**Cantilever column welding robot, nine axes: product brief**

**Who and why**
- Integrators build robot cells for structural steel shops, each around one customer's floor, cranes and work.
- Beams and frames are too large to turn in front of a fixed robot. The torch must travel to them from one floor position.

**Reach and motion**
- Wrist reaches at least 3.6 m from the column's axis, in every direction.
- Arm travels at least 1.3 m vertically and 1.8 m along the boom.
- At least 7 m/min on both travels; slewing at least 12°/s.
- 12 kg on an ISO 9409-1-63-4-M6 tool flange.
- Torch stays within 1 mm of its path wherever the arm stands on the boom.

**Site**
- Bolted footprint up to 1.4 x 1.4 m; nothing above 5 m.
- Up to 4.5 t, with welder and controller.
- Spatter and grinding dust, 5 to 40 °C, two shifts. Arm joints IP54 or better.
- 380 V three-phase, 13 kVA for motion.

**Welding equipment to carry or house**
- MIG/MAG, 60 to 500 A (500 A at 35% duty), wire 0.8 to 1.6 mm.
- Wire drum 520 mm across, 250 kg.
- Welder 370 x 750 x 600 mm, 55 kg; controller 790 x 640 x 790 mm, 111 kg. Together they take at most 1.1 x 0.9 m of floor.
- A flat place of 1 x 0.6 m for 100 kg of the site's own units, turning with the machine.

**Safety**
- Nothing may drop if a lifting drive fails.
- ISO 10218.

**Business**
- 60 a year, middle price class.
- The maker is a machine builder with cutting, bending, welding, turning, milling and printing in house. Foundries, gear cutters, moulders, heat treaters and large-part machinists supply the rest.

---

**What the brief turns into**

I allow 350 kg for carriage, arm and torch, and 600 kg for the boom. With the arm 2.55 m out, the column sees 3.5 kN x 2.55 m + 6 kN x 1.27 m = 16.5 kN m. The lift carries about 13.6 kN. These masses are estimates. The boom's plates see only 16.5 x 10⁶ x 235 / (480 x 10⁶) = 8 N/mm², so the 1 mm at the torch sizes the structure.

**Design decisions**

1. **The boom stays put and the arm travels under it.** A boom that slides through its saddle would stick out at least 1.8 m behind the column when drawn in, and sweep that tail round the hall. A fixed boom ends 310 mm behind the axis. The arm hangs from a carriage under it, so it can work down into a frame. The carriage travels 2,000 mm and the saddle 1,500 mm.

2. **Boom and column are welded plate boxes.** The boom is 310 x 470 mm in 10 mm S355, with I = 480 x 10⁶ mm⁴. From its flange to the arm it bends 3,500 x 2,235³ / (3 x 210,000 x 480 x 10⁶) = 0.13 mm. A rolled 400 x 200 x 10 tube has half the stiffness, and is too narrow for two guide blocks that measure 250 mm over their outer edges. The column is 590 x 480 mm in 12 mm plate, with I = 1,325 x 10⁶ mm⁴. The arm's 8.9 kN m tilts its top by 8.9 x 10⁶ x 3,030 / (210,000 x 1,325 x 10⁶) = 0.0001 rad, or 0.25 mm at the arm. Diaphragms keep both boxes square.

3. **The whole column slews on a toothed ball ring, with its teeth preloaded.** The ring's teeth lie at a radius of 450 mm and the wrist reaches 4,054 mm, so 0.1 mm of play would become 0.9 mm. A second motor could preload the teeth, at the cost of another drive. I put a sprung scissor gear under the pinion instead. Four springs of 590 N at 45.5 mm give 107 N m, which is 700 N m at the column. That holds against 173 N sideways at the wrist. The gearbox's own play of 3 arcmin remains: 3 x 23/150 = 0.46 arcmin at the column, or 0.5 mm at the wrist.

4. **The slew drive is sized by inertia.** For about 5,000 kg m², reaching 15°/s in half a second takes 2.6 kN m. The 2.4 kW servo turns through 100 x 150/23 = 652:1 and is rated at 4 kN m. The gearbox then carries 613 of its 1,100 N m.

5. **The lift has a rack and no counterweight.** A counterweight of 1.4 t would take the 3.4 t station to 4.8 t, over the limit. A 3 kW servo at 60:1 on an 88 mm pinion gives 14.3 x 60 / 0.044 = 19.5 kN before losses, and is rated at 16 kN. A separate fall arrester runs on the same rack with its own pinion, and holds 1,500 / 0.044 = 34 kN. It is there to catch the boom if the gearbox breaks; the rack's strength for that is still to be shown. Two size 45 rails carry four blocks 660 mm apart, with about 12.5 kN sideways on each. Fabric bellows keep spatter off the rails.

6. **The traverse uses the same principle, smaller.** Two size 35 rails, a module 3 rack and a 1 kW servo at 25:1 give 2 kN. Speeding up 350 kg to 133 mm/s in 0.2 s needs only 0.23 kN.

7. **The arm has hollow joints.** A torch cable outside the forearm would catch on the work. J4 and J6 are therefore hollow strain-wave units, and the cable runs through forearm and wrist. J1 is a hollow cycloidal unit that passes the lines for everything beyond it. J2 and J3 are solid cycloidal units.

8. **Iron up to the elbow, aluminium beyond.** Stretched level, J2 holds (35 x 0.30 + 28 x 0.70 + 15 x 1.13 + 12 x 1.5) kg m x 9.81 = 638 N m, of 745 rated. Another 12 kg at 0.9 m would use up the rest, so elbow, forearm and wrist are A356.

| Joint | Needed | Rated |
|---|---|---|
| J1 | no gravity load; about 90 kg m² to turn | 490 N m, peak 1,225 |
| J3 | about 215 N m | 245 N m |
| J4, J5 | 12 kg x 9.81 x 0.23 m = 27 N m | 99 and 52 N m |
| J6 | 14 N m, load 120 mm off axis | 33 N m |

9. **Cables twist in the column.** A slip ring for 500 A, gas and signals would be dear. The trunk rises through the ring and hangs free for about 2.5 m, so half a turn each way twists it by 180 / 2.5 = 72° per metre. Two cable chains follow the lift and the traverse. The wire runs in a roller-lined conduit, with an assist drive at the column and a feeder behind J4.

10. **The base must be anchored.** The 3 t machine resists tipping with 29.4 kN x 0.6 m = 17.7 kN m. The load is 16.5 kN m along the boom and 9.5 kN x 0.58 m = 5.5 kN m across it, together 17.4 kN m, and the stretched arm adds about 0.8. Fourteen M24 anchors fasten the 1,200 mm floor plate. An arrester catch multiplies the load by 34 / 13.6 = 2.5; anchors and floor have yet to be calculated for it.

**Making sixty a year**

- **Plates:** laser or plasma cut, then welded. This needs no dies, and a hole can change for one site.
- **Seats for rails, racks, ring and boom:** 5 mm of stock, milled off after welding and stress relief.
- **Arm castings:** sand cast with 1.5° draft, then machined. Die-casting tools wouldn't pay back at this volume.
- **Belt covers and cable horn:** printed in PA12, for the same reason.
- **Pinions and scissor gear:** 16MnCr5, hobbed and case hardened.
- **Guards:** laser-cut and folded sheet.
- **Bought:** servos with brakes, reducers, slewing ring, guideways, racks, arrester, chains, bellows, torch, feeder, welder and controller.

**Building and servicing it**

1. Weld and mill the base, anchor it, and fit the slew dog and the ring.
2. Weld and mill the column, crane it on, and fit the slew drive.
3. Fit lift rails, rack, saddle, arrester and drive.
4. Bolt on the boom with twelve M20, level it, then ream two 16 mm dowel holes through flange and saddle together.
5. Fit the carriage. Build the arm upright, turn it over and bolt it on with four M16.
6. Fit platforms, chains, cables, guards and rack, and master the arm's joints by their zero marks.

A 25 mm hole in the column's foot passes over each outer ring bolt as the column turns, so every one can be checked with a key. A pump oils the lift blocks. The other guides, the racks and the ring are greased by hand.

**The brief, line by line**

- **Wrist reach 3.6 m:** met, 4,054 mm with the arm fully out.
- **Every direction:** missed in one sector. The column turns ±180°, but the rack stands under the boom's tip, and the controller keeps boom and arm out of its room. Before release the rack must move outside the sweep of arm and torch, 4,054 + 692 = 4,746 mm round the axis, where nobody at its controls can be hit. About 9 m of 95 mm² welding cable then lose 500 x 0.0178 x 9 / 95 = 0.84 V of the welder's 39 V at 500 A. The play of slew dog, lift chain and bellows has to be worked out for the full turn and stroke that this opens. The model doesn't have the move yet.
- **Travels 1.3 and 1.8 m:** met, 1.5 and 2.0 m; the boom comes right down only where it is clear of the rack.
- **Speeds:** met, 133 mm/s (8 m/min) and 15°/s.
- **12 kg on the ISO flange:** met by the torques above, with the load's centre 120 mm beyond the flange; J3 has the least to spare.
- **Within 1 mm:** missed on paper with the arm fully out. The plates give 0.13 + 0.25 = 0.38 mm downward at the arm's axis, and their tilt 0.00018 x 2,132 = 0.38 mm more at the torch. The slew gearbox's play gives 0.63 mm sideways there. Together that is about 1 mm; ring, blocks, anchors and arm add to it. The controller must correct the sag by the carriage's position, and the other shares be worked out; then it is to be tested.
- **Footprint and height:** met, 1.2 m square; the lift chain tops out at 4,363 mm, and a torch pointing straight up at about 4,850 mm.
- **4.5 t:** met on estimates of 3.4 t to 3.9 t; to be weighed.
- **13 kVA:** to be tested. The motors are rated at 12.6 kW together, which losses would take over the limit, but don't all pull fully at once. The hardest combined move has to be worked out, and capped in the controller if need be.
- **Welding range:** met by the ratings of welder (60 to 500 A), torch (500 A at 35%) and feeder (0.8 to 1.6 mm).
- **Drum, rack and flat place:** met. The drum holder is 550 mm inside, the rack 1.0 x 0.8 m, the rear platform 1,120 x 660 mm. The drum pulls each upper M12 of its platform with 250 x 9.81 x 337 / (2 x 160) = 2,580 N, where an 8.8 screw stands 49 kN.
- **Nothing drops:** to be tested. Brake and arrester work separately, but both hold on the same rack. Before release, rack, arrester pinion, screws and dowels must be calculated for the arrester's 34 kN, then proved in a drop test.
- **IP54, temperature and two shifts:** to be tested. The traverse's rear rail and rack have no skirt and need a cover against spatter and dust. The life of guides, reducers and twisting cables must be calculated first.
- **ISO 10218:** missed while the rack's controls stand within the arm's sweep; the rest is to be tested.
- **Price class:** not costed; parts and hours at 60 a year must be added up before release.

**Trade-offs I accept**

- The finished column and boom need a floor-type mill, so they go to an outside machinist.
- At full speed, all six arm motors run above their rated points of about 3,000 rpm: J2's at 4,094 rpm, J6's at 6,000. Full speed and full torque don't come together.
- The slew's 10 kN m peak would put 1,533 N m through a 1,100 N m gearbox, and the lift's 30 kN peak 1,320 N m through another. The drives are therefore limited to 1,100 x 150/23 = 7,170 N m and 1,100 / 0.044 = 25 kN, which still exceeds the 2.6 kN m and 13.6 kN above.
- The cables clear the saddle by only about 10 mm with the carriage on its inner buffer. That needs a trial fit, and a reshaped cable duct if they touch.

design.py (build123d, millimetres) builds the pieces and their assembly, and ends with product, the parts list, where each made piece names the folder of its shop programs. Its other words: bodies: what moves as one, the first standing still; joins: how the copies of a body hold; joints: a tree, each at 0 in the pose drawn; after: joints that move first; loops: pins that close a linkage; couples: gears, screws, belts and cables; followers: pushed along until they touch; springs: their two ends; cables: drawn only; order: each copy with the way it comes from, and how far; show: about six seconds of the product at work; stands: false if it is held, hung or bolted down; mounted: what a wall, door or bench holds; pushed: stays until it is moved on; slings: cloth or cord fast to two bodies; yearly: how many are made in a year; spec: the ratings, loads, sizes and flows of such a product; drives: what moves each axis; tools: tool points with their payload; tolerances: datums, sizes and fits that matter, by piece. Part 1 of 6:

FILE: design.py
"""Slewing column-and-boom welding robot: slew, lift, traverse and a hanging six-axis arm with a MIG torch."""

import math
from bisect import bisect
from collections import namedtuple
from contextlib import contextmanager
from functools import cache
from itertools import accumulate

from build123d import *


# ---------------------------------------------------------------- standards and patterns

PITCH = {3: 0.5, 4: 0.7, 5: 0.8, 6: 1, 8: 1.25, 10: 1.5, 12: 1.75, 16: 2, 18: 1, 20: 2.5}  # ISO 261; M18 x 1 for switches
CLEAR = {3: 3.4, 4: 4.5, 5: 5.5, 6: 6.6, 8: 9, 10: 11, 12: 13.5, 16: 17.5, 20: 22}  # ISO 273
HEAD = {3: 5.5, 4: 7, 5: 8.5, 6: 10, 8: 13, 10: 16, 12: 18, 16: 24, 20: 30}  # ISO 4762
HEX = {3: 2.5, 4: 3, 5: 4, 6: 5, 8: 6, 10: 8, 12: 10, 16: 14, 20: 17}
SINK = {3: 6.5, 4: 8, 5: 10, 6: 11, 8: 15, 10: 18, 12: 20, 16: 26}  # DIN 974
KEYS = {14: (5, 2), 16: (5, 2), 19: (6, 2.5), 22: (6, 2.5), 32: (10, 3)}  # DIN 6885: width, height over the shaft
KEYS |= {10: (3, 1.2), 28: (4, 1.5), 35: (3, 1.5)}  # the wrist's slender and hollow shafts
LOOSE_KEY = (10, 3)  # length, side
Splines = namedtuple("Splines", "count minor major width")
SPLINES = Splines(8, 46, 54, 9)  # ISO 14, centred on the minor diameter, with flanks H11/f9
DiamondPin = namedtuple("DiamondPin", "d length shank play land")  # play: off the head; land: the width of its two bearing arcs
DIAMOND_PIN, TOOL_PIN, SMALL_DIAMOND_PIN = DiamondPin(10, 30, 17, 0.05, 2), DiamondPin(6, 15, 9, 0.03, 1.5), DiamondPin(4, 16, 8, 0.04, 1)
SKIM = 0.5  # ground off each face of a loose plate
WELD_STOCK = 5  # milled off the seats of rails, rings and the boom, after welding and stress relief
STOCK, SIDE_STOCK = 3, 5.5  # on castings; faces along the pull have more, for their draft
DRAFT, CAST_R = 1.5, 4
SLIP, WIDE_SLIP = 0.03, 0.08  # the clearance of a shaft or pilot, and of a reducer's or gearbox's
PRESS = 0.01  # a bearing seat's interference
BOND_GAP = 0.02  # the play of a bearing or pin that is set in retaining compound
LEAD_IN = 0.5
CUT = Mode.SUBTRACT
ORIGIN = [(0, 0)]
WAYS = {"+X": (1, 0, 0), "-X": (-1, 0, 0), "+Y": (0, 1, 0), "-Y": (0, -1, 0), "+Z": (0, 0, 1), "-Z": (0, 0, -1)}


def facing(way, x=0, y=0, z=0, turn=0):
    """A frame whose z looks along way. On upright faces its y points up."""
    across = {"+X": "+Y", "-X": "-Y", "+Y": "-X", "-Y": "+X", "+Z": "+X", "-Z": "+X"}[way]
    return Plane((x, y, z), WAYS[across], WAYS[way]).location * Rot(0, 0, turn)


def up(z=0):
    return Pos(0, 0, z)


def polar(r, angle, x=0, y=0):
    return x + r * math.cos(math.radians(angle)), y + r * math.sin(math.radians(angle))


def circle(d, count, start=0, x=0, y=0):
    return [polar(d / 2, start + 360 * k / count, x, y) for k in range(count)]


def grid(xs, ys):
    return [(x, y) for x in xs for y in ys]


def both(half, middle=0):
    return middle - half, middle + half


def row(first, pitch, count):
    return [first + k * pitch for k in range(count)]


def shifted(points, dx=0, dy=0):
    return [(x + dx, y + dy) for x, y in points]


def on(frame, points):
    return [frame * Pos(x, y) for x, y in points]


# ---------------------------------------------------------------- bought units

Servo = namedtuple("Servo", "label frame length flange pilot pcd screw shaft reach grams")
SERVO_180 = Servo("3 kW 14.3 N m", 180, 290, 18, 114.3, 200, 12, 32, 65, 22000)
SERVO_130 = Servo("2.4 kW 7.7 N m", 130, 193, 12, 110, 145, 8, 22, 42, 11000)
SERVO_110 = Servo("1.8 kW 6 N m", 110, 180, 12, 95, 130, 8, 19, 35, 7500)
SERVO_80 = Servo("1 kW 3.2 N m", 80, 188, 8, 70, 90, 5, 16, 25, 4200)
SERVO_60_LONG = Servo("0.6 kW 1.9 N m", 60, 138, 7, 50, 70, 4, 14, 30, 2200)
SERVO_60 = Servo("0.2 kW 0.64 N m", 60, 100, 7, 50, 70, 4, 14, 25, 1300)

# shoulder: from the flange to the pinion; length: from the flange to the motor's face or axis
Gearbox = namedtuple("Gearbox", "frame flange pilot pcd screw barrel nose shaft shoulder length")
SLEW_BOX = Gearbox(180, 18, 160, 215, 12, 178, 120, SPLINES.major, 62, 220)
LIFT_BOX = Gearbox(180, 18, 160, 215, 12, 178, 120, SPLINES.major, 93, 129)
TRAVERSE_BOX = Gearbox(115, 12, 110, 130, 8, 112, 58, 32, 51, 130)
LIFT_BOX_INPUT = 110  # from the output axis to the motor's face
ARRESTER_LENGTH = 130

Gear = namedtuple("Gear", "module teeth width bore hub", defaults=[0])
RING_GEAR = Gear(6, 150, 60, 762)
SLEW_PINION = Gear(6, 23, 44, SPLINES.minor, 16)
SCISSOR_GEAR = SLEW_PINION._replace(width=SLEW_PINION.hub - 0.1, bore=64, hub=0)
CAM_GEAR = Gear(6, 28, 20, 12, 10)
LIFT_PINION = Gear(4, 22, 41, SPLINES.minor)
TRAVERSE_PINION = Gear(3, 24, 31, 32)
J1_PINION = Gear(1.5, 26, 18, 19)
J1_WHEEL = Gear(1.5, 86, 14, 48)
J1_HUB = (34, 10)  # the pinion's hub: diameter, length
BACKLASH, HOB_TIP = 0.04, 0.2  # off each tooth, and the hob's corner radius, in modules
END_WASHER, END_WASHER_D = 8, {SLEW_PINION: 116, LIFT_PINION: 64, TRAVERSE_PINION: 45}

# Four die springs, 25 long and 118 N/mm, are fitted 20 long. They turn the scissor gear against the ring's other flanks with 107 N m: 700 N m at the column.
DIE_SPRING, DIE_SPRING_WIRE, DIE_SPRING_TURNS = (15, 20), 3.2, 5.5
SCISSOR_SEATS = [Rot(0, 0, a) * Pos(45.5, 0) for a in row(45, 90, 4)]
SCISSOR_WINDOW, SCISSOR_PIN_D, SCISSOR_PIN_DEPTH = (16, 32), 10, 15
SCISSOR_PIN = Pos(0, SCISSOR_WINDOW[1] / 2 - DIE_SPRING[1] - SCISSOR_PIN_D / 2)
SCISSOR_LOCK = [(-45, 0)]  # a 6 mm drift through these holes lines the teeth up while the pinion is meshed

Rack = namedtuple("Rack", "module teeth side screws")
LIFT_RACK = Rack(4, 216, 40, 22)
TRAVERSE_RACK = Rack(3, 227, 30, 17)
RACK_SCREW_PITCH = 125

Guide = namedtuple("Guide", "size width height screw sink pitch count block_width block_length total holes block_screw thread")
LIFT_GUIDE = Guide(45, 45, 38, 12, 17, 105, 24, 86, 171, 70, grid(both(40), both(30)), 10, 17)
TRAVERSE_GUIDE = Guide(35, 34, 29, 8, 12, 80, 32, 70, 112, 55, grid(both(25), both(25)), 8, 12)
RAIL_END, BLOCK_SCREW_SINK = 25, 14

# spigot: behind the seat; flange and length: in front of it
Cycloid = namedtuple("Cycloid", "outer pilot spigot flange length output pcd screw count out_pcd out_screw out_count sun planet")
RV_50C = Cycloid(222, 190, 8, 22, 68, 168, 206, 8, 12, 148, 8, 12, 60, 34)
RV_80N = Cycloid(189, 160, 20, 22, 44, 140, 175, 8, 16, 110, 10, 12, 36, 53)
RV_25N = Cycloid(133, 113, 16, 18, 37, 94, 123, 5, 16, 72, 8, 9, 28, 34)

Wave = namedtuple("Wave", "outer ring length pcd ring_pcd shaft bore")
WAVE_32 = Wave(142, 115, 50, 130, 100, 48, 36)
WAVE_20 = Wave(90, 60, 26, 82, 40, 28, 21)
WAVE_20_PILOT, WAVE_20_FLANGE, WAVE_20_SHOULDER, WAVE_20_SHAFT = 72, 8, 31, 43

Bearing = namedtuple("Bearing", "name bore outer width")
B6205, B6801 = Bearing("6205", 25, 52, 15), Bearing("6801", 12, 21, 5)
B6807, B6809 = Bearing("6807", 35, 47, 7), Bearing("6809", 45, 58, 7)

Pulley = namedtuple("Pulley", "teeth bore hub pitch belt", defaults=[0, 3, 9])  # HTD; belt: its width
J4_MOTOR_PULLEY, J4_PULLEY = Pulley(24, 14, 12, 5, 15), Pulley(36, B6807.bore, 0, 5, 15)
MOTOR_PULLEY, J5_PULLEY = Pulley(36, 14), Pulley(44, WAVE_20.shaft)
J6_MOTOR_PULLEY, J6_PULLEY = Pulley(50, 14, 19), Pulley(60, 10)
PULLEY_RIM, BELT_BACK = 1, {3: 1.3, 5: 1.7}
Buffer = namedtuple("Buffer", "name d length stud grams")
BUFFER, HEAVY_BUFFER, BUFFER_STUD = Buffer("Buffer", 24, 20, 8, 20), Buffer("Heavy buffer", 50, 40, 10, 120), 12
OVERTRAVEL, SWITCH_TRAVEL = 20, 10  # past each end of a stroke: to the buffers, and to the limit switch
SWITCH_LENGTH, SWITCH_GAP = 92, 4  # the gap is half the switch's range, and is set by its thread
SWITCH_DOG = (30, 70, 48)
EYE_THREAD, EYE_SHANK = 16, 27
SOCKET_CUTOUT, SOCKET_SCREWS, SOCKET_DEPTH = (86, 35), grid(both(51.5), both(16)), 18  # EN 175301-801 size 16 B, four modules
ROUND_SOCKET_D, ROUND_SOCKET_SCREWS = 20, circle(28, 4, 45)  # M23 flanged socket
INLET_SCREWS = grid(both(20), (0,))
STRIP, STRIP_SCREWS = (24, 48, 30), grid((0,), both(28))

# ---------------------------------------------------------------- base

FLOOR, FLOOR_T = 1200, 20
ANCHORS = grid((-545, -320, 0, 320, 545), both(545)) + grid(both(545), both(200))  # for M24
BASE = 960
TUBE_W, TUBE_H, TUBE_WALL, TUBE_R = 100, 200, 8, 16
TUBE_CAP = 8
TUBE_SETBACK = 5
BASE_WINDOW, BASE_WINDOW_RISE = (150, 110), 15
REAR_WINDOW, BASE_PLATE, BASE_PLATE_SCREWS = (280, 100), (330, 140), grid((-153, 0, 153), both(60))
BASE_SOCKETS = dict(zip(("track", "arm", "signals"), row(-105, 70, 3)))
Inlet = namedtuple("Inlet", "at d")
CURRENT_INLET, GAS_INLET, EARTH_SCREW = Inlet((108, 22), 26), Inlet((108, -25), 12), (200, 0)
LUG_T, LUG_Y = 15, 360
DECK_T = 30 - WELD_STOCK
DECK_TOP = FLOOR_T + TUBE_H + DECK_T
RING_H, RING_STEP, RING_BOLT_SINK = 70, 10, 22
RING_OUTER_PCD = 826
RING_OUTER_BOLTS = circle(RING_OUTER_PCD, 24, 7.5)
RING_INNER_BOLTS = [polar(348, a + half) for half in (0, 180) for a in (*row(-15, 10, 4), *row(55, 10, 8))]

# Near each end of the turn the column's striker pushes the slew dog along a slot in the deck; at 184 degrees the dog's buffer meets the slot's end
STRIKER_R, STRIKER_D, STRIKER_L = 235, 40, 80
SLEW_DOG, SLEW_DOG_HORN, SLEW_DOG_TRAVEL = (160, 80, 50), (30, 84), 50  # from the middle of the deck's thickness
DOG_PIN_D = 16
DOG_PINS = grid(both(60), both((DECK_T + DOG_PIN_D) / 2 + 0.25, -0.25))

# ---------------------------------------------------------------- column

FOOT_D, FOOT_T = 950, 40 - WELD_STOCK
FOOT_Z = DECK_TOP + RING_H + RING_STEP
FOOT_TOP = FOOT_Z + FOOT_T
TONGUE_X, TONGUE_W = -770, 580
KEY_PORT, KEY_PORT_D = polar(RING_OUTER_PCD / 2, 150), 25  # under the slew guard; as the column turns, a key reaches each of the ring's outer bolts
SLEW_X = -RING_GEAR.module * (RING_GEAR.teeth + SLEW_PINION.teeth) / 2
SEAT_T = 20 - 2 * SKIM
SLEW_SEAT, SLEW_SEAT_BOLTS = 238, grid(both(100), both(100))
CAM_SWITCH_X = SLEW_X - CAM_GEAR.module * (CAM_GEAR.teeth + SLEW_PINION.teeth) / 2 - 0.5
CAM_SWITCH, CAM_SWITCH_BOSS, CAM_SWITCH_SCREWS, CAM_GEAR_DROP = (64, 96, 110), 25, grid((0,), both(58)), 50
SLEW_MOTOR_PORT = (0, 780)
ASSIST_AT, ASSIST, ASSIST_SCREWS = (140, 2650), (80, 110, 80), grid(both(50), (0,))
BAND_R, BAND_T, BAND_H, BAND_ARC = 464, 2, 55, 82
BAND_STARTS = (0.2, 82.6, -82.2, -164.6)
BAND_LUG, BAND_LUG_T, BAND_LUG_ANGLES = 30, 6, (10, 72)
BAND_SCREW_R = BAND_R - BAND_LUG / 2
BAND_ANGLES = [start + a for start in BAND_STARTS for a in BAND_LUG_ANGLES]
PINION_GUARD_X, PINION_GUARD_W, PINION_GUARD_H, PINION_GUARD_FLANGE = (-767, -452), 244, 74, 29
PINION_GUARD_SCREWS = grid((-700, -505), both(139))

COLUMN_W, COLUMN_D, COLUMN_T, COLUMN_TOP = 590, 480, 12, 4065
COLUMN_H = COLUMN_TOP - FOOT_TOP
DIAPHRAGM_T, COLUMN_DIAPHRAGMS = 10, row(1000, 650, 5)
CAP_W, CAP_D, CAP_T, CAP_Y = 626, 580, 30, -35
CAP_EYES = grid(both(270), both(250))
GUSSET_T, GUSSET_Y = 20, 140
PAD_T = 25 - WELD_STOCK
PAD_Y = -COLUMN_D / 2 - PAD_T
MASTER_PAD, RAIL_PAD, RACK_PAD = (-290, -150), (200, 290), (-5, 55)
# Plain ribs reach up to the pads. Each pad is butt-welded from two lengths that are drilled alike, and milled a length at a time
PAD_Z, RAIL_PAD_L, RACK_PAD_L = 1305, 13 * LIFT_GUIDE.pitch, LIFT_RACK.screws // 2 * RACK_SCREW_PITCH
LIFT_RAIL_X, LIFT_RAIL_Z = 245, 1410
LIFT_RACK_X, LIFT_RACK_Z = 40, 1340  # the rack's back and lower end
STOP_FACES, STOP_GRIP, STOP_SCREWS = (-15, 30), 35, grid((0,), both(22))
LIFT_STOP, LIFT_STOPS_X = (60, 60, 90), (-80, 130)  # between the pads
LIFT_SWITCHES = grid((-175,), (2900, 3050))  # in the saddle, under the lift guard
BELLOWS_W, BELLOWS_Y, BELLOWS_D = 684, -355, 110
LOWER_BELLOWS, UPPER_BELLOWS = (1250, 2650), (3560, 4005)  # each goes from about 170 to 1,670
BELLOWS_FRAME_T, BELLOWS_BAR_T = 8, 20
COLUMN_PORT, COLUMN_PORT_D = (-40, 2860), 70  # cables leave for the lift chain
TRUNK_D, TRUNK_CLAMP, TRUNK_CLAMP_SCREWS = 52, (110, 24), circle(92, 4, 45)
TRUNK_SADDLE_R, TRUNK_SADDLE_T, TRUNK_SADDLE_W = 140, 3, 120
TRUNK_BEND = TRUNK_SADDLE_R + TRUNK_SADDLE_T + TRUNK_D / 2
LUBE_PORT, LUBE_PORT_D = (0, 1420), 70
PUMP_Y, PUMP_Z, PUMP_SCREWS = 150, 1100, grid(both(62), (280,))

GUARD_T = 2
VENT, VENT_PITCH = (34, 9), (62, 28)
SLEW_GUARD_X, SLEW_GUARD_W, SLEW_GUARD_RIM_T = -740, 530, 3
SLEW_HOOD = [(0, 0), (0, 393), (160, 618), (435, 618)]
SLEW_GUARD_SCREWS = grid((25, 320), both(277))

PLATFORM_T, BRACKET_T = 10, 12
DRUM_DECK, DRUM_DECK_Z, DRUM_DECK_X = (610, 640), 1285, -652
DRUM_RIB, DRUM_RIB_Y = (600, 200), 212
DRUM_BOLTS = grid(both(150), (-60, -160))
HOOP_D, HOOP_T, HOOP_H, HOOP_X = 550, 4, 35, -632
HOOP_POST = (30, 240)
REAR_DECK, REAR_DECK_Y, REAR_DECK_Z = (1120, 660), 602, 900
REAR_RIB, REAR_RIB_X = (600, 200), 265
REAR_BOLTS = grid((-200, 0, 200), (-60, -160))

Chain = namedtuple("Chain", "fixed moving")  # links in each straight run, as drawn
CHAIN_PITCH, CHAIN_W, CHAIN_H, CHAIN_WALL, CHAIN_SIDE, CHAIN_BEND_LINKS = 100, 160, 60, 4, 20, 6
CHAIN_R = CHAIN_PITCH / 2 / math.sin(math.pi / 2 / CHAIN_BEND_LINKS)
CHAIN_FOOT = CHAIN_H / 2 + 4  # from the pins to what an end link is screwed to
CHAIN_END, CHAIN_SCREWS, CHAIN_SCREW_X = 80, both(70), 60
LIFT_CHAIN = Chain(7, 2)
LIFT_CHAIN_X, LIFT_CHAIN_Y, LIFT_CHAIN_Z = -470, -230, 4005  # middle of the bend
CHAIN_GUIDE_Y = LIFT_CHAIN_Y + CHAIN_R + CHAIN_FOOT
CHAIN_GUIDE_T, CHAIN_GUIDE_Z, CHAIN_GUIDE_H = 3, 2950, 850
CHAIN_GUIDE = [(-270, -60), (-270, 1.5), (-1.5, 1.5), (-1.5, 70)]
CHAIN_GUIDE_SCREWS = grid((42,), (60, 425, 790))

# ---------------------------------------------------------------- saddle and boom

LIFT_RANGE = (-1230, 270)
LIFT_BLOCKS_Z = (2790, 3450)
LIFT_DOGS = [(x, z + end + math.copysign(SWITCH_TRAVEL + SWITCH_DOG[1] / 2, end)) for (x, z), end in zip(LIFT_SWITCHES, LIFT_RANGE)]
LIFT_BLOCK_Y = PAD_Y - LIFT_GUIDE.total
SADDLE_W, SADDLE_Z, SADDLE_TOP, SADDLE_BACK, SADDLE_T = 690, 2575, 3870, -357, 40 - 2 * SKIM
SADDLE_FRONT = SADDLE_BACK - SADDLE_T
SPACER, SPACER_SHIFT, SPACER_T, SPACER_LIP = (120, 100), 5, LIFT_BLOCK_Y - SADDLE_BACK, 3
SADDLE_PORT, SADDLE_PORT_D, SADDLE_EYES = (310, 2850), 40, grid(both(330), (3800,))
SADDLE_COVER_W, SADDLE_COVER_SCREWS, SADDLE_COVER_PORT = 120, grid((20,), row(50, 400, 4)), (81, 618)
SADDLE_STRIP, SADDLE_STRIP_SCREWS = (3852, 3892), grid((*both(150), *both(300)), (3861,))
LIFT_PINION_X = LIFT_RACK_X - LIFT_RACK.side + LIFT_RACK.module - LIFT_PINION.module * LIFT_PINION.teeth / 2
LIFT_PINION_Z, ARRESTER_Z = 2750, 2960
LIFT_GUARD_X, LIFT_GUARD_Z, LIFT_GUARD_H, LIFT_GUARD_D = 248, 2650, 450, 304
LIFT_HOOD = [(-6, 1), (1 - LIFT_GUARD_D, 1), (1 - LIFT_GUARD_D, LIFT_GUARD_H - 1), (-6, LIFT_GUARD_H - 1)]
LIFT_CHEEK = [(1, -LIFT_GUARD_D), (1, -1), (30, -1)]
LIFT_GUARD_TAB, LIFT_GUARD_SCREWS = 65, grid((19,), (32, LIFT_GUARD_H - 32))

FLANGE_W, FLANGE_Z, FLANGE_TOP, FLANGE_T = 630, 3125, 3850, 30 - WELD_STOCK
FLANGE_BOLTS = grid((-270, -90, 90, 270), (3160, 3210, 3815))
FLANGE_DOWELS = grid(both(180), (3160,))
BOOM_ROOT, BOOM_TIP, BOOM_W, BOOM_Z, BOOM_H, BOOM_T = -310, 2840, 310, 3285, 470, 10
BOOM_Y = SADDLE_FRONT - FLANGE_T - BOOM_W / 2
BOOM_FRONT, BOOM_TOP, BOOM_MID = BOOM_Y - BOOM_W / 2, BOOM_Z + BOOM_H, BOOM_Z + BOOM_H / 2
BOOM_INSIDE = (BOOM_W - 2 * BOOM_T, BOOM_H - 2 * BOOM_T)
BOOM_DIAPHRAGMS = (BOOM_ROOT, 200, 800, 1350, 1900, 2450)
BOOM_TIP_T = 15
BOOM_PORT_X, BOOM_PORT_D, BOOM_PORT_RISE, MEMBRANE_T = 1655, 210, 45, 3
BOOM_RIBS, BOOM_RIB_T = (-180, 0, 180), 20
BOOM_EYES_X, BOOM_EYES_Y, EYE_PAD_T = (435, 2040), both(105), 20
BOOM_PAD_Z = BOOM_Z - PAD_T
TRAVERSE_RAIL_X, TRAVERSE_RAIL_Y, TRAVERSE_PAD, TRAVERSE_PAD_W = 285, 90, (210, 2835), 70
TRAVERSE_PAD_L = TRAVERSE_GUIDE.count // 2 * TRAVERSE_GUIDE.pitch  # these pads too are in two lengths
TRAVERSE_JOINT = TRAVERSE_PAD[1] - TRAVERSE_PAD_L
TRAVERSE_RACK_X, TRAVERSE_RACK_Y = 2760, 180  # the rack's outer end, and its back from the boom's middle
TRAVERSE_RACK_PAD = (600, TRAVERSE_RACK_Y + 22)  # where the rear rail's pad widens to carry the rack too, and to where
END_STOP, END_STOP_Z, END_STOP_BOLTS = (170, 185, 25), 3175, grid((-55, 0, 55), (155,))
END_BUFFERS = grid(both(45), (20,))
SKIRT_L = 490
SKIRTS_X = row(370, SKIRT_L + 1, 5)
SKIRT = [(-17, -70), (-17, 0), (-1, 16), (-1, 50)]
SKIRT_HOLES = grid((15, SKIRT_L - 15), (36,))  # from the boom's underside
SKIRT_SCREWS = [p for x in SKIRTS_X for p in shifted(SKIRT_HOLES, x)]
MANIFOLD_X, MANIFOLD_Y, MANIFOLD_SCREWS = -250, -132, grid(both(40), (0,))
MANIFOLD_OUTLETS = grid(row(-24, 16, 4), (0,))
BOOM_CHAIN_X, BOOM_CHAIN_Y, BOOM_CHAIN_Z = 1212, -835, 3440
TRAVERSE_CHAIN = Chain(1, 10)
CHAIN_SHELF, CHAIN_PLATE_T = (100, 190), 8

# ---------------------------------------------------------------- carriage

TRAVERSE_RANGE = (-1995, 5)
CARRIAGE_X, CARRIAGE_T = 2545, 40 - 2 * SKIM
CARRIAGE = [(-250, -175), (250, -175), (250, 335), (10, 335), (10, 180), (-180, 180), (-180, 130), (-250, 130)]
CARRIAGE_TOP = BOOM_PAD_Z - TRAVERSE_GUIDE.total
CARRIAGE_Z = CARRIAGE_TOP - CARRIAGE_T
CARRIAGE_BLOCKS = grid(both(190), both(TRAVERSE_RAIL_Y))
BLOCK_PINS = grid(both(190), (TRAVERSE_RAIL_Y - TRAVERSE_GUIDE.block_width / 2 - 4,))  # the rear blocks' datum
TRAVERSE_STOP_X = CARRIAGE_X + CARRIAGE[0][0] + TRAVERSE_RANGE[0] - OVERTRAVEL - BUFFER.length - STOP_FACES[1]
TRAVERSE_BUFFERS = grid(both(15), (TRAVERSE_GUIDE.total + 20,))  # on the carriage's edge
TRAVERSE_SWITCHES = grid((-215,), both(27))  # in the carriage, three diameters apart
TRAVERSE_DOGS = [(CARRIAGE_X + x + end + math.copysign(SWITCH_TRAVEL + SWITCH_DOG[1] / 2, end), y) for (x, y), end in zip(TRAVERSE_SWITCHES, TRAVERSE_RANGE)]
TRAVERSE_PINION_X = 130  # from the carriage's middle
TRAVERSE_PINION_Y = TRAVERSE_RACK_Y + TRAVERSE_RACK.side - TRAVERSE_RACK.module + TRAVERSE_PINION.module * TRAVERSE_PINION.teeth / 2
STOOL_LEG, STOOL_SEAT, STOOL_SHIFT = (30, 100, 84), (190, 165), 12
STOOL_BOLTS = grid(both(78), (5, 75))
TRAY_T, TRAY_L, TRAY_X = 3, 1220, CARRIAGE_X + CARRIAGE[0][0]
TRAY_Z = BOOM_CHAIN_Z - CHAIN_R - CHAIN_FOOT - TRAY_T
TRAY_SCREW = BOOM_CHAIN_X + TRAVERSE_CHAIN.moving * CHAIN_PITCH + CHAIN_SCREW_X - TRAY_X
TRAY = [(-90, 48), (-90, 1.5), (80, 1.5)]
DUCT_Y, DUCT_L = -525, 395
DUCT_T, DUCT_R = 8, 18  # wall and inside radius; the duct is also the bracket that carries the tray
DUCT = [(-161, 0), (-161, -77), (-4, -77), (-4, 0)]
DUCT_SCREWS = grid((-145, -90, -30, 30), (20,))  # on the carriage's left edge

# ---------------------------------------------------------------- arm: z from its foot toward the elbow, x forward, motors on -y

ARM = Plane((CARRIAGE_X, BOOM_Y, CARRIAGE_Z), WAYS["-Y"], WAYS["-Z"]).location
J2_X, J2_Z, LOWER_ARM, ELBOW_RISE, FOREARM = 170, 445, 590, 200, 650
ARM_FOOT, ARM_BOLTS = (360, 390, 30), grid(both(150), both(150))
ARM_BOLT_SEAT, ARM_DOWELS = 28, [(100, 170), (-100, -170)]
ARM_TOOLING = [(-100, 170), (100, -170), (167, 105)]
BARREL_D, BARREL_WALL, BARREL_TOP, BARREL_LIP, BARREL_SPIGOT = 348, 11, 185, 20, 326
PANEL_X, PANEL_Z, PANEL, PANEL_WINDOW, PANEL_SCREWS = -175, 96, (190, 116, 5), (156, 94), grid(both(87), both(49))
PANEL_SOCKET, PANEL_BOARD = Pos(-55, 0) * Rot(0, 0, 90), Pos(45, 0) * Rot(0, 0, 90)
PANEL_PORT, PANEL_SIGNALS = (-8, -22), (-8, 26)
CONDUIT_PORT = Rot(0, 0, 82) * facing("+X", BARREL_D / 2, 0, 58)
CASE_TOP, CASE_GROOVE, CASE_FLOOR = 240, 212, 200
CASE_SCREWS = circle(294, 12, 15)[1:-1]
J1_CASE_SCREWS = circle(RV_50C.pcd, RV_50C.count, 15)[1:-1]
J1_MOTOR_X = J1_PINION.module * (J1_PINION.teeth + J1_WHEEL.teeth) / 2
J1_GEAR_Z, J1_CARRIER_SINK = 203, 20
J1_TUBE, J1_TUBE_SEAT, J1_SPACER = (45, 40, 150), 44, (49, 4)
STOP_BOLT, STOP_BOLT_SEAT = 16, 32  # the head of a cap screw is the hard stop of J1, J2 and J3
J1_STOP_X, J1_STOP_Z = -168, 199
GREASE_PLUG, J1_PLUG_Z = 10, 204.5
DOG, DOG_X, DOG_SCREWS = (20, 50, 50), 187, grid((0,), both(13))
TURRET_Z, TURRET_D = 243, 352
TURRET_SEAT = CASE_TOP + RV_50C.length
TURRET_NECK = [(250, -130, 130, -130, 130, 2, 0), (290, -126, 136, -126, 126, 2, 0), (330, -116, 172, -114, 114, 2.1, 0),
               (372, -98, 208, -94, 94, 2.3, 0), (432, -96, 212, -91, 91, 2.3, 0)]
TURRET_ROOM = [(333, -102, 112, -96, 96, 2, 0), (368, -86, 78, -76, 76, 2, 0), (412, -84, 76, -74, 74, 2, 0)]
SEAL = (45, 60, 8)

# A pitch joint's barrel along y: its ends, the motor's face, the gear room's floor, the reducer's seat; stops, grease plugs and zero mark by their angle from x toward z.
Barrel = namedtuple("Barrel", "d back front motor_face floor seat pocket stops stop_r plugs mark servo unit")
J2_BARREL = Barrel(210, -50, 100, 3, 32, 66, 174, (-67, 182), 122, (0, 90), 0, SERVO_130, RV_80N)
J3_BARREL = Barrel(156, -50, 71, 3, 17, 44, 118, (0, 110), 96, (157.5, 270), 180, SERVO_80, RV_25N)
COLLAR_T = 10

LOWER_ARM_PARTING = 122
LOWER_ARM_DATUM = ((-110, 220), both(100), 170)  # the face that it is machined from
LOWER_ARM_ROWS = [(x, -w, w, z0, z1, 5, LOWER_ARM_PARTING) for x, w, z0, z1 in
                  ((-105, 105, 103, 175), (10, 105, 103, 175), (150, 72, 106, 172), (300, 60, 98, 160), (450, 62, 84, 146), (580, 78, 74, 138), (668, 78, 74, 138))]
LOWER_ARM_ROOM = [(x, -w, w, z0, z1, 4) for x, w, z0, z1 in
                  ((50, 45, 135, 160), (150, 59, 116, 162), (300, 50, 106, 152), (450, 51, 93, 137), (515, 42, 98, 125), (558, 30, 103, 124))]
Head = namedtuple("Head", "x pocket floor cap_seat barrel")
J2_HEAD, J3_HEAD = Head(0, 148, 128, 167, J2_BARREL), Head(LOWER_ARM, 100, 96, 131, J3_BARREL)
EARTH_LUG_L, LOCK_WASHER_T = 14, 0.6  # under the J3 cap
HEAD_CAP_T, HEAD_CAP_LAP = 5, 28
LOWER_ARM_PORTS = ((220, -62, 134), (410, -57, 119))  # on its back
LOWER_ARM_STOPS, STOP_BOSS_H = ((J2_BARREL.stop_r, 108), (LOWER_ARM - J3_BARREL.stop_r, 83)), 24
PORT_D, SMALL_PORT_D, GROMMET_DEPTH, GROMMET_HEAD = 36, 26, 6, 2.5
GROMMET_SQUEEZE = 0.8  # on each side of a sealing grommet

J4_BARREL_D, J4_REAR, J4_FRONT, J4_BULKHEAD = 170, 112, 264, (186, 200)  # from J3
J4_PLATE_T, J4_PLATE_SCREWS, J4_MOTOR_Y = 12, circle(157, 6, 30), -130
J4_PLATE_PORTS = grid((-42,), both(42))  # seen from behind
Lead = namedtuple("Lead", "d port at")
PORT_LEADS = {"wrist": Lead(10, 0, (-4, 0)), "encoders": Lead(7, 0, (5.5, 0)), "earth": Lead(4, 0, (2, 7)),
              "J4": Lead(9, 1, (0, 5.5)), "J5": Lead(7, 1, (4, -3)), "J6": Lead(7, 1, (-4, -3))}  # each has its own hole in a port's sealing grommet
J4_PLATE_DOWELS = circle(157, 2)
J4_COVER_H, J4_COVER_R, J4_COVER_SCREWS = 24, (35, 29), [(45, 38.5), (45, -38.5), (92, 36), (92, -36)]
FEEDER, FEEDER_OUTLET = ((-66, 20), (-30, 45), (97, 197)), 82  # in the J4 plate's frame; the wire runs straight through it on the J4 axis
FEEDER_INLETS = {"wire": (0, 0), "current": (-30, 0), "gas": (-15, 20), "control": (-15, -18)}
FEEDER_BAR, FEEDER_BAR_SCREWS, FEEDER_BOLTS = (40, 20), grid(both(11), (55,)), grid((0,), (115, 180))
J4_SLIDE, J4_SLIDE_SLOTS = (76, 90, 6), grid(both(22), both(38))
J4_PULLEY_X, BELT_TAKE_UP = 98, 3
J4_TUBE_SCREWS = circle(42, 4, 45)
J4_TUBE_L, J4_SHAFT_END, J4_KEY_Z = 100, 180, 91
GUARD_TUBE = (28, 25, 225)
ELBOW_NECK, ELBOW_NECK_W = [(-10, 14), (46, -52), (256, 132), (256, 160), (166, 160)], 80
ELBOW_RECESS = [(78, 58), (96, 16), (196, 104), (136, 104)]
CHAMBER_X, CHAMBER_D, CHAMBER_BORE, CHAMBER_Y, CHAMBER_COVER_T = 188, 148, 114, 150, 10
CHAMBER_SCREWS = circle(127, 6)
CHAMBER_WINDOW, CHAMBER_WINDOW_AT = 38, (31, 0)
BOARD, BOARD_SCREWS, STANDOFF = (80, 56, 1.6), grid(both(35), both(23)), 8
CELL_AT, CELL_PEGS = (0, 17), [(23.25, -6), (-23.25, 6)]  # an AA holder
BATTERY_SOCKETS = {"controller": (30, 0), "encoders": (-30, 0)}
BRAKE_SOCKETS = {"supply": (-34, -6), "encoders": (-22, -6), "J4": (-6, -6), "J5": (12, -6), "J6": (30, -6)}
CHAMBER_BOARD, CHAMBER_STRIP = Pos(-10, 0) * Rot(0, 0, 90), Pos(32, 0)  # inside the cover

# The forearm, from the wrist centre; in its rows y is the arm's -z and z is the arm's y.
FOREARM_ROOT = J4_BULKHEAD[1] + WAVE_32.length - FOREARM
FOREARM_HUB, FOREARM_FACE, FOREARM_PAD = -354, -62, 66
FOREARM_ROWS = [(-392, -60, 60, -60, 60, 2, 0), (-354, -70, 52, -76, 57, 2.8, 0), (-312, -86, 42, -100, 59, 6, 0), (-150, -86, 38, -100, 60, 6, 0),
                (-80, -64, 44, -100, 63, 6, 0), (-5, -57, 57, -100, 64, 6, 0), (57, -57, 57, -100, 64, 6, 0)]
BELT_COVER_ROWS = [(x, y0, y1, -109, 0, 6, FOREARM_FACE) for x, y0, y1 in ((-318, -83, 36), (-290, -83, 36), (-150, -83, 35), (-80, -61, 41), (-5, -54, 54), (54, -54, 54))]
BELT_COVER_SCREWS, BELT_COVER_GRIP, COVER_WALL = [(-290, -18), (-180, -19), (-62, -27), (-122, 62)], 22.5, 2.5
CHANNEL_W, CHANNEL_FLOOR, FORK_W, FORK_X = 72, 8, 98, -142
CHANNEL_RAMP_L, CHANNEL_RAMP_H = 20, 10  # the floor falls away from the guard tube's mouth, so that the cables leave it over no edge
J5_MOTOR_X, J6_MOTOR_X, WRIST_MOTOR_Z = -185, -255, 46
MOTOR_POCKET = (142, 66, 108)
FOREARM_ROOM = ((-348, -270), (-47, 36), (16, 55))  # cored out behind the motors
MOTOR_PLATE_T, MOTOR_PLATE_SLOTS = 5, [(-20, -41), (20, -41), (44, -12)]
LEAD_HOLES, LEAD_HOLE_D = grid((J5_MOTOR_X, J6_MOTOR_X), (-22,)), 25
TRUNNION_D, TRUNNION_H, TRUNNION_EDGE, TRUNNION_PILOT, TRUNNION_SCREWS = 104, 30, 9, 54, circle(72, 4, 45)
WRIST_HALF, WRIST_NOSE, WRIST_ROOM, WRIST_BORE, CROWN_ROOM = 46, 70, 35, 48, 58
WRIST_SEAT = FOREARM_FACE - WAVE_20_FLANGE + WAVE_20.length
WRIST_ROWS = [(-42, -42, 42, -44, 44, 5, 0), (5, -42, 42, -44, 44, 5, 0), (45, -46, 46, -45, 45, 2.3, 0), (WRIST_NOSE + SIDE_STOCK, -47, 47, -46, 46, 2.1, 0)]
J5_BELT_Y, J6_BELT_Y = -75, -88
J6_KEY_Y = J6_BELT_Y - 6
BEVEL_MODULE, BEVEL_PINION, BEVEL_CROWN, BEVEL_FACE = 1.5, 28, 35, 7

# The torch cable bends over a horn and runs through J6 in a guard tube that stands still. The two also close the bevel gears' grease room
J6_GUARD, J6_GUARD_RIM, J6_GUARD_END = (20, 18), 34, 102
HORN_R, HORN_THROAT, HORN_JOINT, HORN_FACE, HORN_Y, HORN_SLOT = 40, 34, 12, 14.5, (-19, 30), 20
HORN_SCREW, WRIST_PLUGS = facing("-X", -42, 21), [facing("+Z", 40, 0, 46), facing("-Z", 40, 0, -46)]
J6_SEAL_CORD, SEAL_RAMP_ANGLE, J6_GUARD_RAMP, TOOL_FLANGE_RAMP = 1.5, 18, 1.5, 0.6  # the O-ring's lead-ins, ISO 3601-2

TOOL_FLANGE_D, TOOL_FLANGE_T, TOOL_REGISTER, TOOL_REGISTER_DEPTH = 80, 14, 40, 6  # ISO 9409-1-63-4-M6
TORCH_SCREWS, TORCH_PIN = circle(63, 4, 45), circle(63, 1)
TOOL_X = WRIST_NOSE + WAVE_20.length + TOOL_FLANGE_T
SENSOR_L, MOUNT_L, NECK_D, NECK_STRAIGHT, NECK_BEND, NECK_ANGLE, NECK_TIP = 50, 185, 24, 240, 80, 32, 130

# ---------------------------------------------------------------- rack

# The rack stands under the boom's tip. The controller keeps the boom and the arm out of its room.
STAND_X, STAND_Y, STAND_W, STAND_D, STAND_H = 3258, -680, 1000, 800, 1960
POST, POST_WALL, POST_R, SHELF_T = 60, 3, 6, 3
SHELVES = (155, 1120)
WELDER, WELDER_AT = (370, 750, 540), (3243, -1050)
CABINET, CABINET_AT = (790, 640, 790), (3266, -1040)
FASCIA_Z, MAIN_SWITCH_X, BUTTONS_X, HANDLE_SCREWS = 660, -305, (-204, -144, -84, -24, 57), grid((260,), (250, 600))
CONTROLS = grid((MAIN_SWITCH_X, *BUTTONS_X), (FASCIA_Z,))


# ================================================================ features

Bore = namedtuple("Bore", "at along d depth through kind")
HOLES = []  # the hole table of the piece that was last drawn


def disc(frame, d, z0, z1, mode=Mode.ADD, at=ORIGIN):
    with Locations(*on(frame * up((z0 + z1) / 2), at)):
        Cylinder(d / 2, abs(z1 - z0), mode=mode)


def block(xs, ys, zs, mode=Mode.ADD):
    with Locations(tuple(sum(span) / 2 for span in (xs, ys, zs))):
        Box(*(abs(b - a) for a, b in (xs, ys, zs)), mode=mode)


def outline(points, radius=0, frame=Location()):
    """A polygon with rounded corners, as a face that looks along the frame's z."""
    if sum(a[0] * b[1] - b[0] * a[1] for a, b in zip(points, [*points[1:], points[0]])) < 0:
        points = points[::-1]
    face = Face(Wire.make_polygon(points))
    return frame * (face.fillet_2d(radius, face.vertices()) if radius else face)


def corners(xs, ys):
    return [(xs[0], ys[0]), (xs[1], ys[0]), (xs[1], ys[1]), (xs[0], ys[1])]


def turned(profile, frame=Location(), mode=Mode.ADD):
    """Revolves (diameter, z) points about the frame's z. A third number rounds that corner."""
    half = outline([(d / 2, z) for d, z, *_ in profile])
    for d, z, radius in (point for point in profile if len(point) == 3):
        half = half.fillet_2d(radius, [half.vertices().sort_by_distance((d / 2, z, 0))[0]])
    revolve(frame * facing("-Y") * half, Axis(frame), mode=mode)


def blend(piece, radius=CAST_R):
    """Fillets the corner that the last feature made with the piece."""
    fillet(piece.edges(Select.NEW), radius)


def draft_over(height):
    return 2 * abs(height) * math.tan(math.radians(DRAFT))


def parted_boss(frame, d, z0, z1):
    """A cast boss on both sides of the parting."""
    turned([(0, z0), (d - draft_over(z0), z0), (d, 0), (d - draft_over(z1), z1), (0, z1)], frame)


def tapered(frame, d, z0, z1, mode=Mode.ADD):
    """A cast boss that narrows, or a pocket that widens, from z0 to z1."""
    change = draft_over(z1 - z0)
    wall = [(d, z0, CAST_R), (d + change, z1)] if mode == CUT else [(d, z0), (d - change, z1)]
    turned([(0, z0), *wall, (0, z1)], frame, mode)


def drafted(face, height, mode=Mode.ADD):
    """A cast prism that leans in on both sides of the parting."""
    half = Solid.extrude_taper(face, face.normal_at() * (height / 2), DRAFT)
    add(half.fuse(half.mirror(Plane(face))), mode=mode)


def bored_seat(frame, d, depth):
    """A seat that fits, into the face that the frame lies on, with its lead-in."""
    turned([(0, 0), (d + 2 * LEAD_IN, 0), (d, -LEAD_IN), (d, -depth), (0, -depth)], frame, CUT)


def drill(frame, points, d, depth, through=True, kind="drill"):
    """Holes into the face that the frame lies on. kind: drill, ream or flat (a counterbore or spot face)."""
    disc(frame, d, -depth, 0, CUT, points)
    HOLES.extend(Bore(p.position, -Plane(frame).z_dir, d, depth, through, kind) for p in on(frame, points))


def tap(frame, points, size, depth, through=False):
    drill(frame, points, size, depth, through, "tap")
    if not through:
        disc(frame, size - PITCH[size], -depth - 3 * PITCH[size], 0, CUT, points)


def tap_drilled_through(frame, points, size, depth, thickness):
    drill(frame, points, size - PITCH[size], thickness)
    tap(frame, points, size, depth)


def counterbore(frame, points, size, thickness, sink=None):
    drill(frame, points, CLEAR[size], thickness)
    drill(frame, points, SINK[size], sink or size + 1, False, "flat")


def folded(line, t, radius=None):
    """The section of a sheet bent along the middle line given, with the inside radius given, or one of one thickness."""
    points = [Vector(p) for p in line]
    ways = [(b - a).normalized() for a, b in zip(points, points[1:])]
    sides, radii, inside = {1: [], -1: []}, [], radius or t
    for p, a, b in zip(points, [ways[0], *ways], [*ways, ways[-1]]):
        for side in sides:
            corner = p + Vector(0, 0, side).cross(a + b) * (t / 2 / (1 + a.dot(b)))
            sides[side].append((corner.X, corner.Y))
            if a != b:
                radii.append((corner, inside if side * a.cross(b).Z > 0 else inside + t))
    face = outline(sides[1] + sides[-1][::-1])
    for corner, r in radii:
        face = face.fillet_2d(r, [face.vertices().sort_by_distance(corner)[0]])
    return face


def vents(frame, columns, rows):
    """Staggered slots through a guard's wall, centred on the frame."""
    spots = [((i - (columns - 1 - j % 2) / 2) * VENT_PITCH[0], (j - (rows - 1) / 2) * VENT_PITCH[1]) for j in range(rows) for i in range(columns - j % 2)]
    with BuildSketch(Plane(frame)) as slots:
        with Locations(*spots):
            SlotOverall(*VENT)
    extrude(slots.sketch, 2 * GUARD_T, both=True, mode=CUT)


def involute(module, teeth, backlash):
    """One flank at 20 degrees, as (radius, half the tooth's angle): the fillet that the hob's corner leaves, then the involute."""
    pitch_r, pressure, depth, corner = module * teeth / 2, math.radians(20), 1.25 * module, HOB_TIP * module
    thick, sweep, flank = math.pi * module / 4 - backlash / 2, math.pi / 2 - pressure, []
    for a in row(0, sweep / 5, 6):
        across, down = thick + depth * math.tan(pressure) + corner * (math.tan(sweep / 2) - math.sin(a)), depth - corner * (1 - math.cos(a))
        run = down * math.tan(a)
        flank.append((math.hypot(pitch_r - down, run), (across + run) / pitch_r - math.atan(run / (pitch_r - down))))
    start = flank.pop()[0]
    for r in row(start, (pitch_r + module - start) / 4, 5):
        roll = math.acos(pitch_r * math.cos(pressure) / r)
        flank.append((r, thick / pitch_r + math.tan(pressure) - pressure - math.tan(roll) + roll))
    return [(r, math.degrees(half)) for r, half in flank]


def gear_face(gear):
    """A spur gear's outline with a tooth on x."""
    flank, step, edges = involute(gear.module, gear.teeth, BACKLASH * gear.module), 360 / gear.teeth, []
    (root_r, root_half), (tip_r, tip_half) = flank[0], flank[-1]
    for angle in row(0, step, gear.teeth):
        edges += [Edge.make_spline([Vector(polar(r, angle + side * half)) for r, half in flank]) for side in (-1, 1)]
        edges.append(Edge.make_three_point_arc(*(polar(tip_r, angle + a) for a in (-tip_half, 0, tip_half))))
        edges.append(Edge.make_three_point_arc(*(polar(root_r, angle + a) for a in (root_half, step / 2, step - root_half))))
    return Face(Wire(edges))


def key(shaft, z0, z1):
    width, height = KEYS[shaft]
    block((0, shaft / 2 + height), both((width - SLIP) / 2), (z0, z1))


def keyway_depth(shaft):
    return shaft / 2 + KEYS[shaft][1] + 0.3


def keyway(shaft, z0, z1):
    block((0, keyway_depth(shaft)), both(KEYS[shaft][0] / 2), (z0, z1), CUT)


def loose_key(frame, mode=Mode.ADD):
    """A round-ended key along the frame's y, or its pocket."""
    with BuildSketch(Plane(frame)) as plan:
        SlotOverall(*LOOSE_KEY, rotation=90)
    extrude(plan.sketch, LOOSE_KEY[1], mode=mode)


def key_seat(shaft, z):
    """The floor of a loose key's pocket."""
    return facing("+X", shaft / 2 + KEYS[shaft][1] - LOOSE_KEY[1], 0, z)


def splines(z0, z1, mode=Mode.ADD):
    """A shaft's teeth, or a hub's grooves."""
    shaft = mode != CUT
    with Locations(*(Rot(0, 0, a) * up((z0 + z1) / 2) for a in row(0, 360 / SPLINES.count, SPLINES.count // 2))):
        Box(SPLINES.major - 0.8 * shaft, SPLINES.width - WIDE_SLIP * shaft, z1 - z0, mode=mode)


def zero_mark(frame):
    """A dimple. The two on either side of a joint line up at its zero."""
    drill(frame, ORIGIN, 3, 2.5, False)


def square_holes(unit, x=0, y=0):
    """The four flange holes of a servo or gearbox."""
    return circle(unit.pcd, 4, 45, x, y)


def section(x, y0, y1, z0, z1, n, mid, slope, side):
    """The outline across X at x: y0 to y1 wide at height mid, z0 to z1 high. n: 2 an ellipse, 3 full, 6 nearly square; (above, below) if they differ. Both halves lean in from mid by slope, the draft."""
    y, half, edges = (y0 + y1) / 2, (y1 - y0) / 2, []
    for high, power in zip((z1 - mid, z0 - mid), n if isinstance(n, tuple) else (n, n)):
        if abs(high) < 1e-6:
            edges.append(Edge.make_line((x, y1, mid), (x, y0, mid)))
            continue
        lean = min(slope * abs(high), 0.6 * half)
        turns = [k * math.pi / 400 for k in range(401)]
        rise = [abs(math.sin(t)) ** (2 / power) if 0 < k < 400 else 0 for k, t in enumerate(turns)]
        fine = [Vector(x, y + (half - lean * r) * math.copysign(abs(math.cos(t)) ** (2 / power), math.cos(t)), mid + high * r) for t, r in zip(turns, rise)]
        run = [0, *accumulate((b - a).length for a, b in zip(fine, fine[1:]))]
        spots = [(bisect(run, s := run[-1] * k / 12) - 1, s) for k in range(1, 12)]
        points = [fine[0], *(fine[i] + (fine[i + 1] - fine[i]) * ((s - run[i]) / (run[i + 1] - run[i])) for i, s in spots), fine[-1]]
        ways = [Vector(0, -lean, way * high).normalized() * (run[-1] / 12) for way in (1, -1)]
        edges.append(Edge.make_spline(points, ways, parameters=list(range(13)), scale=False))
    return Wire([edges[side < 0], Edge.make_line((x, y0, mid), (x, y1, mid))] if side else edges)


def rounded(s, depth, how):
    """Rows that close the end s over depth: a "dome", a barrel about "y" or "z" (which narrows at its tip, for draft), or "flat" with an edge of that radius."""
    x, y0, y1, z0, z1, n, mid = s
    y, out = (y0 + y1) / 2, []
    for f in (0.12, 0.2, 0.3, 0.4, 0.5, 0.6, 0.7, 0.8, 0.87, 0.93, 0.97, 0.99, 1):
        fy, fz = {"dome": (f, f), "y": (1, f), "z": (f, 1 - (1 - f) ** 4 * 1.3), "flat": (1, 1)}[how]
        edge = abs(depth) * (1 - f) * (how == "flat")
        out.append((x + depth * (1 - math.sqrt(1 - f * f)), y + (y0 - y) * fy + edge, y + (y1 - y) * fy - edge, mid + (z0 - mid) * fz + edge, mid + (z1 - mid) * fz - edge, n, mid))
    return out

def even(rows):
    """Rows at even steps, on curves that pass through the given ones and never overshoot them: a loft through uneven sections bulges."""
    flat = [(*r[:5], *(r[5] if isinstance(r[5], tuple) else (r[5], r[5])), r[6]) for r in rows]
    steps = [math.hypot(b[0] - a[0], max(abs(v - u) for u, v in zip(a[1:5], b[1:5]))) for a, b in zip(flat, flat[1:])]
    rates = [[(v - u) / h for u, v in zip(a, b)] for a, b, h in zip(flat, flat[1:], steps)]
    slopes = [rates[0], *([2 * p * q / (p + q) if p * q > 0 else 0 for p, q in zip(a, b)] for a, b in zip(rates, rates[1:])), rates[-1]]
    out, count = [], min(max(round(sum(steps) / 15), 20), 40)
    for i in range(count):
        s, k = i * sum(steps) / (count - 1), 0
        while k < len(steps) - 1 and s > steps[k]:
            s, k = s - steps[k], k + 1
        t, h = s / steps[k], steps[k]
        r = [(1 + 2 * t) * (1 - t) ** 2 * a + t * (1 - t) ** 2 * h * p + t * t * (3 - 2 * t) * b + t * t * (t - 1) * h * q for a, b, p, q in zip(flat[k], flat[k + 1], slopes[k], slopes[k + 1])]
        out.append((*r[:5], (r[5], r[6]), r[7]))
    return out


def laid(rows, wall, start, end, past):
    rows = [(*r[:5], r[5] if len(r) > 5 else 2.5, r[6] if len(r) > 6 else (r[3] + r[4]) / 2) for r in rows]
    if wall:
        slope = lambda k, i: (rows[min(k + 1, len(rows) - 1)][i] - rows[max(k - 1, 0)][i]) / (rows[min(k + 1, len(rows) - 1)][0] - rows[max(k - 1, 0)][0])
        rows = [(r[0], *(r[i] + wall * math.hypot(1, slope(k, i)) * (1 if i % 2 else -1) for i in range(1, 5)), *r[5:]) for k, r in enumerate(rows)]
    for way, how in ((1, start), (-1, end)):
        first, rest = (rows[0], rows[1:]) if way > 0 else (rows[-1], rows[-2::-1])
        first = (first[0] + way * (wall if how else -past * bool(wall)), *first[1:])
        rows = ((rounded(first, way * max(how[0] - wall, 1), how[1]) if how else [first]) + rest)[::way]
    return even(rows)


def body(rows, wall=0.0, start=None, end=None, side=0, past=1.0, draft=1.5, at=Plane.XY):
    """A smooth solid along X through rows (x, y0, y1, z0, z1, n, mid); n and mid may be left off; mid = z0 (a flat bottom) is for solid bodies with square or dome ends only.
    start, end: (depth, "dome", "y", "z" or "flat") closes that end inside the first or last x, round or with an edge radius, and the next row lies further in than depth; None cuts it square and leaves it open.
    With wall: the room inside, which runs past an open end. side: 1 or -1 gives only what lies above or below mid; a room then reaches 1 past it, so that a half shell is the one less the other. at: where X, Y and Z lie."""
    rows = [(*r[:6], r[6] - side * bool(wall)) for r in laid(rows, wall, start, end, past)]
    near = [(rows[max(k - 1, 0)], rows[min(k + 1, len(rows) - 1)]) for k in range(len(rows))]
    steep = [min(math.hypot(1, max(abs(b[1] - a[1]), abs(b[2] - a[2])) / (b[0] - a[0])), 4) for a, b in near]
    return Solid.make_loft([at * section(*r, math.tan(math.radians(draft)) * s, side) for r, s in zip(rows, steep)])


# ================================================================ base

def make_floor_plate():
    with BuildPart() as plate:
        with BuildSketch():
            RectangleRounded(FLOOR, FLOOR, 30)
            RectangleRounded(700, 700, 80, mode=CUT)
            with Locations(*ANCHORS):
                Circle(13, mode=CUT)
        extrude(amount=FLOOR_T)
    return plate.part


def box_section(w, h, wall, r, length):
    with BuildSketch() as walls:
        RectangleRounded(w, h, r)
        RectangleRounded(w - 2 * wall, h - 2 * wall, r - wall, mode=CUT)
    extrude(walls.sketch, length / 2, both=True)


def make_base_side_tube():
    with BuildPart() as tube:
        box_section(TUBE_W, TUBE_H, TUBE_WALL, TUBE_R, BASE - 2 * TUBE_CAP)
        drill(facing("-X", -TUBE_W / 2), ORIGIN, 9, TUBE_WALL)  # vent
    return tube.part


def make_base_cross_tube():
    with BuildPart() as tube:
        box_section(TUBE_W, TUBE_H, TUBE_WALL, TUBE_R, BASE - 2 * TUBE_W)
        with BuildSketch(Plane(facing("+X", TUBE_W / 2, BASE_WINDOW_RISE, turn=-90))):
            SlotOverall(*BASE_WINDOW)
        extrude(amount=-TUBE_W, mode=CUT)
    return tube.part


def rear_window(frame=Location()):
    return outline(corners(both(REAR_WINDOW[0] / 2), both(REAR_WINDOW[1] / 2)), 15, frame)


def make_base_rear_tube():
    with BuildPart() as tube:
        box_section(TUBE_W, TUBE_H, TUBE_WALL, TUBE_R, BASE - 2 * TUBE_W)
        side = facing("+X", TUBE_W / 2, turn=-90)
        extrude(rear_window(side), -TUBE_W, mode=CUT)
        tap(side, BASE_PLATE_SCREWS, 6, TUBE_WALL, through=True)
        tap(side, [EARTH_SCREW], 8, TUBE_WALL, through=True)
    return tube.part


def make_tube_cap():
    with BuildPart() as cap:
        extrude(outline(corners(both(TUBE_W / 2), both(TUBE_H / 2)), 4), TUBE_CAP)
    return cap.part


def make_base_lug():
    with BuildPart() as lug:
        extrude(outline([(0, 18), (18, 0), (75, 0), (75, 15), (22, 115), (0, 115)]), LUG_T)
        disc(Pos(28, 48), 22, 0, LUG_T, CUT)
    return lug.part


def make_base_deck():
    length, _, t = SLEW_DOG
    with BuildPart() as deck:
        with BuildSketch():
            RectangleRounded(BASE, BASE, 6)
            SlotOverall(660, 320, mode=CUT)
            with Locations((0, -STRIKER_R)):
                RectangleRounded(length + 2 * (HEAVY_BUFFER.length + SLEW_DOG_TRAVEL), t + 2, 2, mode=CUT)
        extrude(amount=DECK_T)
        tap(up(DECK_T), RING_OUTER_BOLTS, 16, DECK_T, through=True)
    return deck.part


SLEW_DOG_ENDS = [facing(way, x, 0, SLEW_DOG[2] / 2) for way, x in zip(("-X", "+X"), both(SLEW_DOG[0] / 2))]


def make_slew_dog():  # its cross pins ride above and below the deck
    length, height, t = SLEW_DOG
    with BuildPart() as dog:
        with BuildSketch() as side:
            Rectangle(length, height)
            Rectangle(*SLEW_DOG_HORN, align=(Align.CENTER, Align.MIN))
            fillet(side.vertices(), 5)
        extrude(amount=t)
        drill(up(t), DOG_PINS, DOG_PIN_D, t, kind="ream")
        for end in SLEW_DOG_ENDS:
            tap(end, ORIGIN, HEAVY_BUFFER.stud, BUFFER_STUD + 2)
    return dog.part


def socket_cutout(face):
    extrude(outline(corners(both(SOCKET_CUTOUT[0] / 2), both(SOCKET_CUTOUT[1] / 2)), 3, face), -PANEL[2], mode=CUT)
    tap(face, SOCKET_SCREWS, 4, PANEL[2], through=True)


def make_base_socket_plate():
    with BuildPart() as plate:
        with BuildSketch():
            RectangleRounded(*BASE_PLATE, 8)
        extrude(amount=PANEL[2])
        drill(up(PANEL[2]), BASE_PLATE_SCREWS, CLEAR[6], PANEL[2])
        for x in BASE_SOCKETS.values():
            socket_cutout(facing("+Z", x, 0, PANEL[2], 90))
        for inlet in (CURRENT_INLET, GAS_INLET):
            disc(up(), inlet.d + 1, 0, PANEL[2], CUT, [inlet.at])
            tap(up(PANEL[2]), shifted(INLET_SCREWS, *inlet.at), 4, PANEL[2], through=True)
    return plate.part


# ================================================================ column

def make_column_foot():
    with BuildPart() as foot:
        with BuildSketch():
            Circle(FOOT_D / 2)
            with Locations((TONGUE_X / 2, 0)):
                RectangleRounded(-TONGUE_X, TONGUE_W, 20)
            Circle(190, mode=CUT)
            with Locations((SLEW_X, 0)):
                Circle(90, mode=CUT)
        extrude(amount=FOOT_T)
        top = up(FOOT_T)
        counterbore(top, RING_INNER_BOLTS, 16, FOOT_T)
        drill(top, [polar(BAND_SCREW_R, a) for a in BAND_ANGLES], CLEAR[5], FOOT_T)
        tap(top, shifted(SLEW_SEAT_BOLTS, SLEW_X), 16, FOOT_T, through=True)
        tap(top, shifted(SLEW_GUARD_SCREWS, SLEW_GUARD_X), 6, 12)
        drill(top, [KEY_PORT], KEY_PORT_D, FOOT_T)
        drill(top, [(CAM_SWITCH_X, 0), (0, STRIKER_R)], CAM_SWITCH_BOSS, FOOT_T)
        disc(Pos(0, STRIKER_R), STRIKER_D - 3 * PRESS, 0, FOOT_T, CUT)
        tap(top, shifted(CAM_SWITCH_SCREWS, CAM_SWITCH_X), 6, 12)
        tap(facing("-Z"), PINION_GUARD_SCREWS, 6, 13)
    return foot.part


def make_gear_band():
    with BuildPart() as band:
        revolve(outline(corners((BAND_R, BAND_R + BAND_T), (0, BAND_H)), frame=facing("-Y")), Axis.Z, BAND_ARC)
    return band.part


def make_band_lug():
    with BuildPart() as lug:
        with BuildSketch():
            with Locations((2, 0)):
                Rectangle(BAND_LUG + 4, BAND_LUG)
            with Locations((-BAND_SCREW_R, 0)):
                Circle(BAND_R, mode=Mode.INTERSECT)
        extrude(amount=BAND_LUG_T)
        tap(up(BAND_LUG_T), ORIGIN, 5, BAND_LUG_T, through=True)
    return lug.part
